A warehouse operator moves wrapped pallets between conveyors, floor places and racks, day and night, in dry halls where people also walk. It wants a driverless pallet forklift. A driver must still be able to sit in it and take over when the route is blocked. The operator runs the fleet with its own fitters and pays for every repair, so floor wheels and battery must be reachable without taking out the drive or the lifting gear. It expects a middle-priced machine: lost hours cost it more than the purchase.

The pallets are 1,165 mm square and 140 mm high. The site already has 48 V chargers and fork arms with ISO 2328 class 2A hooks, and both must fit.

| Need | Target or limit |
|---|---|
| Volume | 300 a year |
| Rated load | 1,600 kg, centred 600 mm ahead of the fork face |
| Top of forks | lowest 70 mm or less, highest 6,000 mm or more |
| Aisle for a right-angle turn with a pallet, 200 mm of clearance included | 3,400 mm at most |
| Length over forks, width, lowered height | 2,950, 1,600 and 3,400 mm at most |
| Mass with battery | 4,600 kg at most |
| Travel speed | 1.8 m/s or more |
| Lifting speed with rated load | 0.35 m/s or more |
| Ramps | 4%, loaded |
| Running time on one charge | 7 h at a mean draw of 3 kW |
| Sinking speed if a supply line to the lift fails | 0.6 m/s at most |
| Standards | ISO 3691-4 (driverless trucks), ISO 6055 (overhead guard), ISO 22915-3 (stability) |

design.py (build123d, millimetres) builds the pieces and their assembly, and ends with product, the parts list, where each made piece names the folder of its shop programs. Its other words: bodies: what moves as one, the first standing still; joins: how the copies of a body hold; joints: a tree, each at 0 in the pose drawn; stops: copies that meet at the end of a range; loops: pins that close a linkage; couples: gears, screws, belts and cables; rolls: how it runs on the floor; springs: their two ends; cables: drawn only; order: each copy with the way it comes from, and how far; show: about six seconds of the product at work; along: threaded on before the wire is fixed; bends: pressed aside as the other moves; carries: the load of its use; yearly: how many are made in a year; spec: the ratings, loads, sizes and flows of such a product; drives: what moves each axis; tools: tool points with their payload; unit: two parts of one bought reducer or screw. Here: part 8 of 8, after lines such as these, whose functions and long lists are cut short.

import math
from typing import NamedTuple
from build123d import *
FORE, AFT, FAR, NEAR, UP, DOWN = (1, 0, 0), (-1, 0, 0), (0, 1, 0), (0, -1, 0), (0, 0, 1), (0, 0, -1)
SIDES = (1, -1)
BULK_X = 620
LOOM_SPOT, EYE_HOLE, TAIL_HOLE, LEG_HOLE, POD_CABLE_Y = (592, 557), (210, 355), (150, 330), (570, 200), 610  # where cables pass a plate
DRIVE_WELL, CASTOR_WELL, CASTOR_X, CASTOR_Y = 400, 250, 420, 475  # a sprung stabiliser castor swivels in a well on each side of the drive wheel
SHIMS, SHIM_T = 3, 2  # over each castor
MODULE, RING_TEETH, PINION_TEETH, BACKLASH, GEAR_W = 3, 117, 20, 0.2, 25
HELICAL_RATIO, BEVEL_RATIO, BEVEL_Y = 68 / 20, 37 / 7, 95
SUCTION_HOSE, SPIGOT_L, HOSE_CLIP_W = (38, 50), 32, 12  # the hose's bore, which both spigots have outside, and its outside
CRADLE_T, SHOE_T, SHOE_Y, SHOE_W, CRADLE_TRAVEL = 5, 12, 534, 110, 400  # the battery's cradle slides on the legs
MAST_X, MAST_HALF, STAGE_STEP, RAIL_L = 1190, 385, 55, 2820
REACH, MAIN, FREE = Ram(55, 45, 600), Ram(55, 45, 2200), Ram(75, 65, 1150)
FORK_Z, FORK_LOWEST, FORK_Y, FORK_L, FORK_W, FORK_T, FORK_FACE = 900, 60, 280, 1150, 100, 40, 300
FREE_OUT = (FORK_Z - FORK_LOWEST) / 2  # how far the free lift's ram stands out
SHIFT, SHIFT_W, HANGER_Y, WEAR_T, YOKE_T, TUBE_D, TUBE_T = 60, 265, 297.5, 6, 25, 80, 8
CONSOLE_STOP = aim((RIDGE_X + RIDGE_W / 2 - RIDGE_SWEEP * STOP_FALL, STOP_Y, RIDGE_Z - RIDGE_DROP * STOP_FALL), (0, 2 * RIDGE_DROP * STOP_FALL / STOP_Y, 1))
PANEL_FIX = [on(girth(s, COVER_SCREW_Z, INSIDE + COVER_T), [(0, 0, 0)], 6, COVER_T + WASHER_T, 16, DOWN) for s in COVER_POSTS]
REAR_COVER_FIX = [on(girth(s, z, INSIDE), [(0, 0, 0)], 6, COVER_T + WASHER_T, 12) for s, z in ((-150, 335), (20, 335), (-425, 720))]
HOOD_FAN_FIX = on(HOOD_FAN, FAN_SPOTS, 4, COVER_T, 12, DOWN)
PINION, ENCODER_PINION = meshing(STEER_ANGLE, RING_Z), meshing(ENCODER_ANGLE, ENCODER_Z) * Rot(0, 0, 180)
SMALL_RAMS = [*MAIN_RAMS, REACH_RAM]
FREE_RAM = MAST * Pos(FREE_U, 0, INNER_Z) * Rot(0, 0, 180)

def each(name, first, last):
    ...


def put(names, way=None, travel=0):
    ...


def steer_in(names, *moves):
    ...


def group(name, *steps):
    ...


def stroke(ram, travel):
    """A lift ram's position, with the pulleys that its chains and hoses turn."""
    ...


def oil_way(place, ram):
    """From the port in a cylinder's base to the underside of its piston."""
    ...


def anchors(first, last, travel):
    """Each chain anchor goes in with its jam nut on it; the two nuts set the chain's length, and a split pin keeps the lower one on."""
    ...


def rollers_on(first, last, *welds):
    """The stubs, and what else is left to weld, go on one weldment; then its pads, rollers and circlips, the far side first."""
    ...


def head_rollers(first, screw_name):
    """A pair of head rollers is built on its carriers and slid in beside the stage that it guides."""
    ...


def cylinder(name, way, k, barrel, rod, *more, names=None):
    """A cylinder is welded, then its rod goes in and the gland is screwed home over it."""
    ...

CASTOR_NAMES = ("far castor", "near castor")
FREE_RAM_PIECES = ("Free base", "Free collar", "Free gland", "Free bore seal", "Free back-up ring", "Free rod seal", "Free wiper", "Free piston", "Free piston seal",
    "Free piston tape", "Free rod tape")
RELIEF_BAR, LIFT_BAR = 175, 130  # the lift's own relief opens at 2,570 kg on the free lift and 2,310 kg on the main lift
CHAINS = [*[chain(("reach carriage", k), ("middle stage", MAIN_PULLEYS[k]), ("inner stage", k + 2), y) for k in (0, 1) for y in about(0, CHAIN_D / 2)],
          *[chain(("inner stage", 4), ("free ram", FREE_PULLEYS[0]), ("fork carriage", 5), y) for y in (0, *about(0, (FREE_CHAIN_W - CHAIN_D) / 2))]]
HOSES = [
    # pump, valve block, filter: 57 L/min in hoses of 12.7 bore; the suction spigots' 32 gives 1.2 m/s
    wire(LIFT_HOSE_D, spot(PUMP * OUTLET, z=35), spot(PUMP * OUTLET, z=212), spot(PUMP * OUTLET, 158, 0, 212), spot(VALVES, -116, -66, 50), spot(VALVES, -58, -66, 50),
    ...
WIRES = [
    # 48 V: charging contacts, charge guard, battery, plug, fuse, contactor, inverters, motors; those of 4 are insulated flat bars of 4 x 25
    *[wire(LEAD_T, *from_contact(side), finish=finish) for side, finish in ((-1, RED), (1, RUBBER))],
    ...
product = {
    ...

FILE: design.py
    "couples": [
        {"follows": "bevel shaft", "drive": "traction", "ratio": BEVEL_RATIO, "between": ["Bevel shaft-1", "Output shaft-1"], "unit": True},
        {"follows": "traction rotor", "drive": "bevel shaft", "ratio": -HELICAL_RATIO, "between": ["Input pinion-1", "Bevel shaft-1"], "unit": True},
        {"follows": "steering pinion", "drive": "steering", "ratio": -RING_TEETH / PINION_TEETH, "between": ["Steering pinion-1", "Gear ring-1"]},
        {"follows": "encoder pinion", "drive": "steering", "ratio": -RING_TEETH / PINION_TEETH, "between": ["Encoder pinion-1", "Gear ring-1"]},
        {"follows": "inner lift", "drive": "main lift", "ratio": 1, "cable": True},  # two leaf chains over the middle stage's head
        {"follows": "free lift", "drive": "free ram", "ratio": 2, "cable": True},  # one leaf chain over the crosshead
    ],
    "rolls": {"along": list(FORE), "wheels": [["traction", "Drive tyre-1"], ["far wheel", "Load tyre-1"], ["near wheel", "Load tyre-2"],
        *[[f"{name} wheel", f"Castor wheel-{k}"] for k, name in enumerate(CASTOR_NAMES, 1)]], "driven_by": "traction"},
    # Cylinder forces are piston area times 145 bar (rated) and 175 bar (peak), on the lift 110 and 130 bar; the reach cylinder's are those of its rod side.
    "drives": [
        {"joint": "traction", "by": ["Traction motor-1", "Traction rotor-1"], "rated": 600, "peak": 1500, "speed": 668, "brake": True},
        {"joint": "steering", "by": ["Steering motor-1", "Steering shaft-1"], "rated": 370, "peak": 740, "speed": 90},
        {"joint": "reach", "by": ["Reach barrel-1", "Piston-3"], "rated": 11300, "peak": 13700, "speed": 150},
        {"joint": "main lift", "by": ["Main barrel-1", "Piston-1"], "rated": 52200, "peak": 61700, "speed": 200},  # both main cylinders together
        {"joint": "free ram", "by": ["Free barrel-1", "Free piston-1"], "rated": 48600, "peak": 57400, "speed": 200},
        {"joint": "tilt", "by": ["Tilt cylinder-1", "Tilt rod-1"], "rated": 13600, "peak": 16500, "speed": 3},
        {"joint": "sideshift", "by": ["Shift cylinder-1", "Shift rod-1"], "rated": 13600, "peak": 16400, "speed": 50},
    ],
    "tools": [{"on": "Fork-1", "at": [MAST_X + FORK_FACE + 600, FORK_Y, FORK_Z], "payload_kg": 1600}],  # both forks share it
    "carries": [{"on": each("Fork", 1, 2), "newtons": 15700}, {"on": ["Seat-1"], "newtons": 1500}],  # the seat is rated for a driver of 150 kg
    # 48 V, 550 A with both motors at their rating (a rated lift, 17 s long, while driving takes 490 A): battery (620 Ah), plug (640 A),
    # fuse (500 A, slow) and main contactor (600 A) feed, by 120 mm2 leads and bus bars:
    #   Inverter-1 (450 A, own fuse): traction motor (3 x 50 mm2), its encoder, and the parking brake (1 A) on its brake output.
    #   Inverter-2 (450 A, own fuse): pump motor (3 x 70 mm2), its encoder, and on its analogue inputs the lift's pressure sensors, which it reports by CAN.
    #   Steering controller, by the fuse box (50 A): steering motor and both steering encoders.
    # 48 V, 200 A: the charging bars feed the battery by 50 mm2 leads, the charge guard and the main fuse; the guard's diode leaves them dead to the touch.
    # No pole lies on the frame.
    # 48 V, ahead of the contactor: the converter, by the fuse box (15 A), and the precharge relay (10 A). That feeds the key inputs of the three motor
    # controllers and fills their capacitors through its resistor, 2.2 A at the most; the contactor closes, also after a stop, only once they report 45 V.
    # 24 V, 20 A: from the converter, with CAN in the same cables; the keypad wakes the truck.
    #   Valve board (12 A): six valve coils through the valve relay, and the selector valve (1 A each), two wheel brakes (1.7 A each), both fans
    #   and the horn; by the mast cables also the three position encoders, the tilt and sideshift encoders, the pallet camera and two beacons.
    #   Safety controller (6 A): three safety scanners, three stop buttons in series, controls, steering arm and pedals. By wires of its own it holds
    #   the contactor's coil, the safe torque off of both inverters and the steering, and the valve relay. So a stop button or a scanner
    #   cuts traction, pump and steering, lets every valve spring shut, lowering too, and lets the brake fall. The precharge relay's coil is fed in the
    #   contactor coil's cable. Unless both lock switches see their pins, it allows only the reach, at a crawl and to 10 short of the cradle's stops.
    #   Navigation computer, by the cable in the post: navigation scanner, obstacle camera, beacon, spot lamp and aerial.
    "cables": [*CHAINS, *HOSES, *WIRES],
    "order": [
        # the frame is welded and painted
        put(["Bulkhead-1"]), put(["Belly plate-1"], AFT, 100), put(["Clevis-1", "Counterweight-1", "Near counterweight-1"], UP, 1100), put(["Skirt-1"], AFT, 800),
        put(["Deck-1"], UP, 900), put(each("Mount web", 1, 2), UP, 900), put([*each("Floor pillar", 1, 3), *each("Cover post", 1, 2), "Tank stop-1"], UP, 900),
        *[step for k, out, inward in ((1, FAR, NEAR), (2, NEAR, FAR)) for step in (
            group(f"leg {k}", put([f"Leg web-{k}"]), put([f"Load axle-{k}", f"Switch tab-{k}"], out, 100),
                  group(f"wheel hood {k}", put([f"Wheel hood-{k}"]), put([f"Scanner conduit-{k}"], out, 100), put([f"Conduit bush-{k}"], AFT, 20),
                        put([f"Conduit bush-{k + 2}"], DOWN, 150)),
                  put([f"@wheel hood {k}"], out, 200), put([f"Hood cheek-{k}"], out, 100),
                  put([f"Reach rail-{k}"], inward, 100), put([f"Brake conduit-{k}"], out, 200), put([f"Leg shell-{k}"], out, 250), put([f"Cradle stop-{k}"], UP, 100)),
            put([f"@leg {k}"], FORE, 200))],
        put(["Battery bed-1"], UP, 900), put(["Clamp bar-1"], FORE, 1000), put(["Side panel-1"], UP, 1000), put(["Far panel-1"], UP, 1200),
            put(["Battery panel-1"], FAR, 100), put(["Panel flange-1", "Tiller bracket-1"], UP, 300), put(["Peg lug-1"], FORE, 300),
        # load wheels, castors, scanners and tip-over stops
        *[steer_in([f"Large grommet-{k}"], (-30, 0, 0), (CASTOR_X + 30 - BULK_X, s * (CASTOR_Y - LEG_HOLE[0]), 0), (0, 0, -260)) for k, s in zip((1, 2), SIDES)],
            put(["Large grommet-3"], UP, 1300),
        *[steer_in([f"Grommet-{k}"], (-40, 0, 0), (0, 100 * s, 0)) for k, s in zip((6, 7), SIDES)],
        put(each("Tip stop", 1, 2), DOWN, 60), put(each("Tip stop screw", 1, 2), DOWN, 60), put(each("Lock switch", 1, 2), DOWN, 250), put(each("Switch nut", 1, 2), DOWN, 250),
        *[step for k, name in enumerate(CASTOR_NAMES, 1) for step in (
            group(name, put([*[f"Castor {part}-{k}" for part in ("plate", "fork", "arm", "wheel")], *each("Castor spring", 2 * k - 1, 2 * k)]),
                  *[put([shim], UP, 30) for shim in each("Castor shim", SHIMS * (k - 1) + 1, SHIMS * k)]),
            put([f"@{name}"], DOWN, 280), put(each("Tip stop screw", 4 * k - 1, 4 * k + 2), DOWN, 280))],
        *[step for k, out, inward in ((1, FAR, NEAR), (2, NEAR, FAR)) for step in (
            put([f"Wheel brake-{k}"], out, 200), put(each("Wheel brake screw", 4 * k - 3, 4 * k), out, 200),
            group(f"load wheel {k}", put([f"Wheel hub-{k}"]), put([f"Load tyre-{k}"], out, 150),
                  *[put([f"Wheel bearing inner ring-{n}", f"Wheel bearing outer ring-{n}"], way, 80) for n, way in ((2 * k - 1, inward), (2 * k, out))]),
            put([f"@load wheel {k}"], out, 200), put([f"Axle circlip-{k}"], out, 80), put([("Wheel cover-1", "Near wheel cover-1")[k - 1]], out, 80),
                put([f"Wheel cover screw-{k}"], out, 80),
            group(f"pod {k}", put([f"Pod back-{k}"]), put([f"Pod wall-{k}"], FORE, 100), put([f"Pod plate-{k}"], UP, 50), put([f"Pod sole-{k}"], DOWN, 50),
                  put([f"Safety scanner-{k + 1}", f"Scanner window-{k + 1}"], DOWN, 200), put(each("Pod scanner screw", 2 * k - 1, 2 * k), UP, 50)),
            put([f"@pod {k}"], FORE, 400))],
        put(each("Pod screw", 1, 4), FORE, 200), put(["Safety scanner-1", "Scanner window-1"], DOWN, 260), put(each("Tail scanner screw", 1, 2), UP, 1200),
        cylinder("reach cylinder", FORE, 3, "Reach barrel-1", "Reach rod-1", put(["Weld nipple-1"], FAR, 40)),
        group("reach ram", put(["@reach cylinder"]), put(["Rod eye-1"], AFT, 60), put(["Rod eye-2"], FORE, 60), put(["Port seal-3"], NEAR, 40),
              put(["Port fitting-1"], NEAR, 40)),
        put(["Edge trim-1", "Lead trim-1"], FORE, 1500), put(["@reach ram"], FORE, 2000), put(["Shoulder screw-1"], UP, 1400), put(["Position encoder-1"], FORE, 1500),
            put(each("Position encoder screw", 1, 2), FORE, 1500),
        put(["Hose clamp-1"], FORE, 1500), put(each("Hose clamp screw", 1, 2), FORE, 1500), put(each("Rear buffer", 1, 2), FORE, 1500),
        # tank, pump bracket and the electrics on the bulkhead, the deck and the flank
        group("tank", put(["Oil tank-1"]), put(["Suction fitting-1"], AFT, 120), put(each("Rivet nut", 4, 7), UP, 40), put(["Return filter-1", "Filler cap-1"], UP, 420),
              put(each("Filter screw", 1, 4), UP, 100), put(["Suction hose-1"], AFT, 150), put(["Hose clip-1"], AFT, 200), put(["Hose clip-2"], AFT, 50)),
        put(["@tank"], UP, 1200), put(["Tank strap-1"], UP, 1200), put(["Strap screw-1"], UP, 1200), steer_in(["Strap screw-2"], (-100, 0, 0), (0, 0, 800)),
        steer_in(["Pump bracket-1"], (0, 0, 600), (0, 100, 0), (0, 0, 700)), steer_in(each("Bracket screw", 1, 4), (0, 0, 600), (0, 100, 0), (0, 0, 700)),
            put(each("Rubber mount", 1, 4), UP, 1000),
        put(["Contactor-1", "Fuse-1", "Fuse box-1"], UP, 800), put(["Battery plug-1", "Valve relay-1"], UP, 1000),
        steer_in([*each("Switchgear screw", 1, 8), *each("Switchgear screw", 11, 12)], (-80, 0, 0), (0, 0, 1000)),
        steer_in(each("Board standoff", 1, 4), (-60, 0, 0), (0, 0, 1100)), steer_in(["Valve board-1"], (-60, 0, 0), (0, 0, 1100)),
            steer_in(each("Board screw", 1, 4), (-60, 0, 0), (0, 0, 1100)),
        steer_in(["Steering controller-1", "Converter-1", "Safety controller-1"], (0, 0, 300), (0, -200, 0), (0, 0, 900)),
            steer_in(each("Box screw", 1, 6), (0, 0, 300), (0, -200, 0), (0, 0, 900)),
        put(["Side fan-1", "Horn-1"], FAR, 300), put([*each("Side fan screw", 1, 4), *each("Horn screw", 1, 2)], FAR, 300),
        # the drive unit is built on its mount and lowered in
        group("drive unit", put(["Gearbox-1", "Input pinion-1", "Bevel shaft-1", "Output shaft-1"]),
              put(["Gear ring-1"], UP, 80), put(["Slewing inner ring-1", "Slewing outer ring-1"], UP, 80), put(each("Ring screw", 1, 8), UP, 120),
                  put(["Motor mount-1"], UP, 80), put(each("Slewing screw", 1, 8), UP, 80),
              put(["Traction motor-1", "Traction end bell-1", "Traction rotor-1"], UP, 200), put(each("Motor bolt", 1, 4), UP, 350), put(["Brake disc-1"], UP, 60),
                  put(["Parking brake-1"], UP, 80), put(each("Brake screw", 1, 3), UP, 100),
              group("steering drive", put(["Steering motor-1", "Steering shaft-1"]), put(["Key-1"], tuple(PINION.x_axis.direction), 80),
                  put(["Steering pinion-1"], DOWN, 60), put(["Pinion washer-1"], DOWN, 40), put(["Pinion screw-1"], DOWN, 40)),
              put(["@steering drive"], UP, 500), put(each("Steering screw", 1, 4), UP, 400),
              put(["Steering encoder-1", "Encoder shaft-1"], UP, 500), put(each("Encoder screw", 1, 2), UP, 400), put(["Encoder pinion-1"], DOWN, 450),
              put(["Pinion set screw-1"], tuple(ENCODER_PINION.x_axis.direction), 200), put(["Valve block-1"], UP, 400), put(each("Valve screw", 1, 2), UP, 400)),
        put(["@drive unit"], UP, 1500), put(each("Mount bolt", 1, 6), UP, 1000),

        # the wheel goes on from below, as it does in service
        group("drive wheel", put(["Drive rim-1"]), put(["Drive tyre-1"], NEAR, 150)), steer_in(["@drive wheel"], (0, -75, 0), (0, 0, -400)),
        steer_in(each("Wheel bolt", 1, 5), (0, -100, 0), (0, 0, -300)),
        group("power panel", put(["Cooling plate-1"]), put(each("Inverter", 1, 2), AFT, 100), put(each("Inverter screw", 1, 8), AFT, 100)),
        put(["@power panel"], UP, 1000), steer_in(each("Cooling plate screw", 1, 4), (-92, 0, 0), (0, 0, 1000)),
        group("pump unit", put(["Pump motor-1", "Pump end bell-1"]), put(["Gear pump-1"], DOWN, 80), put(each("Pump screw", 1, 2), DOWN, 160)),
        steer_in(["@pump unit"], (-SPIGOT_L, 0, 0), (0, 0, 150), (SPIGOT_L, 0, 0), (0, 0, 950)), put(each("Pump motor screw", 1, 4), UP, 1000), put(["Pump elbow-1"], AFT, 300),
        # the mast is nested on the bench
        group("mast", put(["Outer foot-1"]), put(each("Outer rail", 1, 2), UP, 100), put(["Heel plate-1"], AFT, 100), put(["Low tie-1", "Anchor tie-1"], AFT, 300),
              put(["Tie band-1"], AFT, 400), put(["Head plate-1", "Cylinder guard-1", "Rod guard-1"], FAR, 60),
              put(["Near head plate-1", "Cylinder guard-2", "Rod guard-2"], NEAR, 60), put(["Head beam-1"], AFT, 100),
              group("reach carriage", put(["Reach beam-1"]), put(["Clevis-2"], AFT, 60), put(["Reach side-1"], FAR, 100), put(["Near reach side-1"], NEAR, 100),
                    *rollers_on(1, 4, put(each("Tow ear", 1, 2), AFT, 500)), put(["Hose clamp-3"], UP, 300), steer_in(each("Hose clamp screw", 5, 6), (0, -60, 0), (-200, 0, 0))),
              put(["@reach carriage"], AFT, 500),
              # the dowels carry and locate the mast before any screw goes in
              *[step for k, out in ((1, FAR), (2, NEAR)) for step in (
                  group(f"boss {k}", put([f"Mast dowel-{k}"]), put([f"Mast boss-{k}"], out, 60), put([f"Mast bolt-{k}"], out, 60)),
                  put([f"@boss {k}"], out, 150), put([f"Lamp bracket-{k}"], out, 150),
                  put([*each("Boss screw", 4 * k - 3, 4 * k), *each("Lamp bracket screw", 2 * k - 1, 2 * k)], out, 200),
                  cylinder(f"main cylinder {k}", UP, k, f"Main barrel-{k}", f"Main rod-{k}"), put([f"@main cylinder {k}"], UP, 3000), put([f"Beacon-{k + 1}"], out, 200))],
              put(each("Heel bolt", 1, 6), AFT, 400),
              *[steer_in([f"{name}-{k}"], (0, -40 * s, 0), (400, 0, 0)) for k, s in zip((1, 2), SIDES) for name in ("Port seal", "Rupture valve")],
              put(["Lift manifold-1"], FORE, 400), put(each("Manifold screw", 1, 2), UP, 3000), put(["Hose clamp-2"], AFT, 200),
              put(each("Hose clamp screw", 3, 4), AFT, 200), put(["Hose clamp-4"], FORE, 450), put(each("Hose clamp screw", 7, 8), FORE, 450),
              put(each("Base bolt", 1, 2), DOWN, 80), *anchors(1, 2, 700), put(["Position encoder-2"], UP, 900),
              put([*each("Beacon screw", 3, 6), *each("Position encoder screw", 3, 4)], UP, 900),
              group("middle stage", put(["Middle foot-1"]), put(each("Stage rail", 1, 2), UP, 100), put(each("Track strip", 1, 2), FAR, 60),
                    put(each("Track strip", 3, 4), NEAR, 60),
                    group("middle head", put(["Middle head-1"]), *[put([c], DOWN, 60) for c in (*each("Pulley cheek", 1, 4), *each("Hose cheek", 1, 2))]),
                    put(["@middle head"], AFT, 100), put(each("Head gusset", 1, 2), AFT, 250), put(["Middle tie-1"], AFT, 100), *rollers_on(5, 6),
                    group("inner stage", put(["Inner foot-1"]), put(each("Stage rail", 3, 4), UP, 100), put(each("Track strip", 5, 6), FAR, 60),
                          put(each("Track strip", 7, 8), NEAR, 60), put(["Foot rib-1", "Inner low tie-1", "Saddle tie-1", "Inner tie-1"], AFT, 60),
                          put(["Hose gate-1", *each("Anchor bar", 1, 2)], AFT, 60), *rollers_on(7, 8), put(["Hose clamp-5"], AFT, 100),
                          put(each("Hose clamp screw", 9, 10), AFT, 100), put(["Hose clamp-6"], FORE, 200), put(each("Hose clamp screw", 11, 12), FORE, 200),
                          put(["Saddle-1"], FORE, 200), put(each("Saddle screw", 1, 2), AFT, 80), *anchors(3, 4, 2700), *anchors(5, 5, 1700),
                          cylinder("free lift cylinder", UP, 1, "Free barrel-1", "Free rod-1", names=FREE_RAM_PIECES), put(["@free lift cylinder"], FORE, 200),
                          put(["Base bolt-3"], DOWN, 80), put(["Saddle strap-1"], FORE, 200),
                          *[steer_in([f"Saddle strap screw-{k}"], (0, 30 * s, 0), (200, 0, 0)) for k, s in zip((1, 2), SIDES)],
                          *[steer_in([copy], (0, 20, 0), (200, 0, 0)) for copy in ("Port seal-4", "Free rupture valve-1")], put(["Position encoder-3"], FORE, 150),
                          put(each("Position encoder screw", 5, 6), UP, 2900)),
                    put(["@inner stage"], UP, 3000), *head_rollers(3, "Middle carrier screw"),
                    # the pulleys go in once the inner stage's anchor bars have passed
                    *[put([f"Chain pulley-{k}", f"Pulley race-{k}"], AFT, 250) for k in (1, 2)], put(["Pulley pin-1"], FAR, 250), put(["Pulley pin-2"], NEAR, 250),
                    put(["Mast hose pulley-1"], AFT, 250), steer_in(["Hose pin-1"], (0, -110, 0), (-150, 0, 0)), put(each("Pin circlip", 1, 3), AFT, 150),
                    put(["Pin screw-1"], FAR, 150), put(["Pin screw-2"], NEAR, 150), steer_in(["Pin screw-3"], (0, -40, 0), (-150, 0, 0))),
              put(["@middle stage"], UP, 3000), put(each("Rod bolt", 1, 2), UP, 200), *head_rollers(1, "Outer carrier screw"),
              group("fork carriage", put(["Carriage plate-1"]), put(["Carriage cheek-1"], FAR, 60), put(["Carriage cheek-2"], NEAR, 60), *rollers_on(9, 14,
                    put(["Chain lug-1", *each("Tilt lug", 1, 2)], AFT, 200), put(["Tilt bridge-1"], AFT, 200)), put(["Shaft bush-1"], FAR, 100),
                    put(["Shaft bush-2"], NEAR, 100),
                    group("yoke", put(["Yoke bar-1"]), put([*each("Yoke arm", 1, 2), "Yoke lug-1"], AFT, 100), put(["Yoke tube-1"], UP, 120),
                          put(each("Wear pad", 1, 2), FORE, 40), put(each("Wear pad screw", 1, 4), FORE, 40), put(each("Grease nipple", 1, 2), AFT, 120),
                          put(["Tilt cylinder-1", "Tilt rod-1"], AFT, 120),
                          put(["Tilt pin-2"], FAR, 140), steer_in(["Pin screw-6"], (0, 40, 0), (-150, 0, 0)),
                          steer_in(["Shift cylinder-1", "Shift rod-1"], (0, -125, 0), (150, 0, 0)), put(each("Shift cylinder screw", 1, 2), FAR, 250)),
                    put(["@yoke"], FORE, 350), steer_in(["Tilt pin-1"], (0, 140, 0), (-150, 0, 0)), steer_in(["Pin screw-5"], (0, 40, 0), (-150, 0, 0)),
                    *anchors(6, 6, 550), put(["Selector valve-1"], AFT, 200), put(each("Selector screw", 1, 2), AFT, 200),
                    group("fork frame", put(["Fork frame-1"]), put(each("Backing bar", 1, 2), AFT, 60), put(each("Hanger", 1, 2), AFT, 100),
                          put(["Shaft bush-3"], FAR, 150), put(["Shaft bush-4"], NEAR, 150), put(["Pallet camera-1"], AFT, 200),
                          steer_in(each("Pallet camera screw", 1, 2), (0, 0, 40), (-200, 0, 0))),
                    steer_in(["@fork frame"], (0, 0, 60), (250, 0, 0)), put(["Tilt shaft-1"], FAR, 850), put(each("Shaft set screw", 1, 2), UP, 250),
                    put(["Shift rod screw-1"], FAR, 200)),
              put(["@fork carriage"], UP, 2200), put(each("Carriage stop", 1, 2), FORE, 250), put(each("Carriage stop screw", 1, 4), FORE, 250),
              group("crosshead", put(["Crosshead-1"]), *[put([c], UP, 150) for c in ("Pulley cheek-6", "Pulley cheek-5", "Pulley cheek-7")]),
              put(["@crosshead"], UP, 1200), put(["Rod bolt-3"], UP, 1200), put(["Chain pulley-3", "Pulley race-3"], UP, 1200), put(["Hose pulley-1"], UP, 1200),
              steer_in(["Crosshead pin-1"], (0, -172, 0), (0, 0, 1100)), put(["Pin circlip-4"], UP, 1100), steer_in(["Pin screw-4"], (0, -40, 0), (0, 0, 1100))),
        group("cradle", put(["Battery cradle-1"]), put([*each("Battery lock", 1, 2), *each("Pin block", 1, 2)], UP, 100), put(each("Cradle shoe", 1, 2), DOWN, 50),
              put(each("Shoe screw", 1, 6), UP, 100)),
        steer_in(["@cradle"], (CRADLE_TRAVEL - 5, 0, 0), (0, 0, 1200)), put(each("Cradle pin", 1, 2), UP, 1200),
        put(["@mast"], FORE, 1500), put(["Shoulder screw-2"], UP, 1400),
        *[step for k in (1, 2) for step in (group(f"rail stop {k}", put([f"Rail stop-{k}"]), put([f"Front buffer-{k}"], AFT, 40)), put([f"@rail stop {k}"], FORE, 200))],
        put(each("Rail stop screw", 1, 8), FORE, 200),
        # battery and cab; in service the reach carriage draws the cradle out with the plug in, and the battery is watered there, or unplugged and lifted off
        group("battery", put(["Battery tray-1", "Battery cells-1"]), put(each("Large grommet", 5, 6), NEAR, 40)),
        steer_in(["@battery"], (0, 0, 1150), (0, 1400, 0)), put(each("Lock screw", 1, 4), FORE, 200),
        put(["Charge frame-1"], NEAR, 150), put(["Contact base-1"], NEAR, 150), put(each("Charge frame screw", 1, 4), NEAR, 150),
        *[step for k in (1, 2) for step in (
            group(f"contact {k}", put([f"Contact bar-{k}"]), put([f"Terminal screw-{k}"], NEAR, 40), put([f"Terminal lug-{k}"], FAR, 40), put([f"Terminal nut-{k}"], FAR, 40)),
            put([f"@contact {k}"], NEAR, 100))],
        put(each("Contact screw", 1, 4), NEAR, 100),
        put(["Kick lining-1"], NEAR, 300), group("post", put(["Post-1"]), put(["Post flange-1"], DOWN, 50), put(["Post flange-2"], UP, 50), put(["Grommet-1"], NEAR, 50)),
            put(["@post"], UP, 2800), steer_in(each("Post foot screw", 1, 4), (0, 0, 300), (0, -200, 0), (0, 0, 2600)),
        group("floor", put(["Floor plate-1"]), put(["Step riser-1"], DOWN, 50), put(["Step tread-1"], DOWN, 50), put(["Floor mat-1", "Step mat-1"], UP, 250),
            put([*each("Pedal", 1, 3), "Grommet-3"], UP, 50), put(each("Pedal screw", 1, 6), UP, 100)),
        steer_in(["@floor"], (0, 0, 500), (0, -200, 0), (0, 0, 2200)), put(each("Floor screw", 1, 3), UP, 300),
        put(["Wall lining-1"], UP, 2300), put(each("Cover washer", 9, 12), AFT, 700), put(each("Wall screw", 1, 4), AFT, 700),
        group("seat carrier", put(["Seat carrier-1"]), put(["Charge guard-1"], NEAR, 100), put(each("Switchgear screw", 9, 10), NEAR, 100),
              put(["Precharge relay-1"], DOWN, 120), put(each("Precharge screw", 1, 2), DOWN, 120)),
        steer_in(["@seat carrier"], (-20, 0, 0), (0, 0, 2300)), put(each("Carrier screw", 1, 3), AFT, 700),
        put(each("Lug screw", 1, 3), UP, 200),
        group("dash", put(["Dash-1"]), put(each("Rivet nut", 1, 3), FAR, 40)), put(["@dash"], NEAR, 300), put(each("Dash screw", 1, 3), FAR, 100),
            put(["Tiller-1", "Hand wheel-1"], UP, 1900), put(each("Tiller screw", 1, 4), UP, 300),
        group("lid", put(["Battery lid-1"]), put(["Grommet-4"], DOWN, 40), put(["Slim post stud-1"], UP, 100), put(["Screen-1"], FORE, 50),
            put(each("Cover washer", 13, 15), FORE, 50), put(each("Screen screw", 1, 3), FORE, 50), put(each("Console standoff", 1, 3), UP, 1200)),
        steer_in(["@lid"], (0, 0, 350), (0, 1400, 0)), put(each("Lid screw", 1, 4), UP, 2000),
        put(["Stop button-2"], FAR, 80), steer_in(["Button nut-2"], (0, -80, 0), (0, 0, 2000)), put(["Stop button-3"], NEAR, 80),
            steer_in(["Button nut-3"], (0, 80, 0), (0, 0, 2000)),
        group("console", put(["Console-1"]), put(["Controls-1", "Armrest-1"], UP, 200), put(each("Cover washer", 16, 19), DOWN, 150),
            put(each("Controls screw", 1, 4), DOWN, 150),
              put(["Stop button-1"], tuple(CONSOLE_STOP.z_axis.direction), 100), put(["Button nut-1"], tuple(-CONSOLE_STOP.z_axis.direction), 250)),
        steer_in(["@console"], (0, 0, 350), (0, 1400, 0)), put(each("Cover washer", 6, 8), UP, 1900), put(each("Console screw", 1, 3), UP, 1900),
            put(["Slim post-1"], UP, 2000),
        # the guard with the navigation gear
        group("guard", put(["Guard pillar-1"]), put(["Pillar flange-1"], DOWN, 50), steer_in(["Window frame-1"], (150, 150, 0)), put(["Rear rib-1"], UP, 900),
            put(["Front rib-1", *each("Lining boss", 1, 2)], FAR, 500), put(["Roof plate-1"], UP, 50),
              put(["Roof band-1"], UP, 200), put(["Roof bow-1"], UP, 150), put(["Roof beam-1"], DOWN, 900), put(each("Roof rib", 1, 4), DOWN, 900),
              put(["Grommet-5", "Large grommet-4", "Navigation computer-1", "Beacon-1", "Spot lamp-1"], UP, 50),
                  put([*each("Computer screw", 1, 2), *each("Beacon screw", 1, 2), *each("Spot lamp screw", 1, 2)], UP, 200),
              put(["Obstacle camera-1"], DOWN, 900), put(each("Obstacle camera screw", 1, 2), DOWN, 900),
              group("pole", put(["Scanner pole-1"]), put(["Pole flange-1"], DOWN, 50), put(["Pole flange-2"], UP, 50), put(["Grommet-2"], FAR, 60),
                  put(["Navigation scanner-1"], UP, 50),
                    steer_in(["Navigation screw-1", "Navigation screw-4"], (0, 0, -100), (200, 0, 0)),
                        steer_in(each("Navigation screw", 2, 3), (0, 0, -100), (-200, 0, 0))),
              put(["@pole"], UP, 200), steer_in(["Pole screw-1", "Pole screw-4"], (0, 0, 200), (500, 0, 0)),
                  steer_in(each("Pole screw", 2, 3), (0, 0, 200), (-500, 0, 0)),
              group("housing", put(["Roof housing-1"]), put(["Housing end-1"], AFT, 50), put(["Housing end-2"], FORE, 50), put(["Aerial-1"], UP, 50),
                  put(["Aerial nut-1"], DOWN, 250)),
              put(["@housing"], UP, 900), put(each("Housing screw", 1, 4), UP, 900)),
        put(["@guard"], UP, 1700), steer_in(each("Pillar screw", 1, 3), (0, 0, 60), (150, 400, 0), (-800, 0, 0)), put(each("Post head screw", 1, 4), DOWN, 100),
            put(["Slim post screw-1"], UP, 900),
        steer_in(["Pillar lining-1"], (0, 420, 0), (-700, 0, 0)), put(each("Cover washer", 4, 5), FAR, 300), put(each("Lining screw", 1, 2), FAR, 300),
        put(each("Seat spacer", 1, 4), UP, 200), put(["Seat suspension-1"], UP, 200), put(each("Suspension screw", 1, 4), UP, 200),
        # hood, lid and rear panel close the motor bay; in service they come off with the seat in place
        group("hood", put(["Motor hood-1"]), put(["Hood fan-1"], FORE, 700), put(each("Hood fan screw", 1, 4), HOOD_FAN_FIX.way, 50)), put(["@hood"], AFT, 700),
        *[steer_in(names, (0, 0, 350), (0, 400, 0), (-700, 0, 0)) for names in (["Service lid-1"], each("Thumb screw", 1, 2))],
        steer_in(["Seat-1"], (0, 0, 50), (0, 100, 0), (-700, 0, 0)), put(each("Seat screw", 1, 2), AFT, 250),
        group("rear panel", put(["Rear panel-1"]), put(each("Panel lug", 1, 3), FORE, 150), put(["Rear cover-1"], FORE, 150),
            *[put([f"{name}-{k}"], f.way, 120) for k, f in enumerate(REAR_COVER_FIX, 1) for name in ("Cover washer", "Rear cover screw")], put(["Cover plug-1"], AFT, 40)),
        steer_in(["@rear panel"], (0, 0, 12), (-200, 0, 0)),
        *[put([copy], f.way, 120) for k, f in enumerate(PANEL_FIX, 1) for copy in (f"Cover washer-{19 + k}", f"Panel screw-{k}")],
        # forks, backrest and load
        put(["Fork-1"], FAR, 500), put(["Fork-2"], NEAR, 500), put(each("Fork latch", 1, 2), UP, 1800),
        group("backrest", put(["Backrest hoop-1"]), put(["Backrest bar-1"], FORE, 100), put(each("Backrest slat", 1, 11), FORE, 100)),
        put(["@backrest"], UP, 2200), put(each("Backrest screw", 1, 2), FAR, 400), put(each("Backrest screw", 3, 4), NEAR, 400),
        put(["Pallet-1"], FORE, 1200), put(["Wrapped load-1"], UP, 2200),
    ],
    "show": [
        {"move": {"traction": 240, "tilt": -3}, "seconds": 1.2},
        {"move": stroke("free ram", FREE.stroke - FREE_OUT), "seconds": 1.2},
        {"move": stroke("main lift", 1100), "seconds": 1.2},
        {"move": {"reach": REACH.stroke, "tilt": 1, "sideshift": SHIFT}, "seconds": 1.2},
        {"move": {"reach": 0, "tilt": 0, "sideshift": 0}, "seconds": 1},
        {"move": stroke("main lift", 0), "seconds": 0.8},
        {"move": {**stroke("free ram", 0), "traction": 0}, "seconds": 1},
        {"move": {"steering": 90, "hand wheel": 360}, "seconds": 0.8},
    ],
    "spec": {"grams": 4110000, "volts": 48, "watts": 3000, "run_hours": 7,
             "loads": [{"in": barrel, "bar": RELIEF_BAR} for barrel in [*each("Main barrel", 1, 2), "Reach barrel-1", "Free barrel-1"]],
             "flows": [*[oil_way(place, MAIN) for place in SMALL_RAMS], oil_way(FREE_RAM, FREE)]},
}
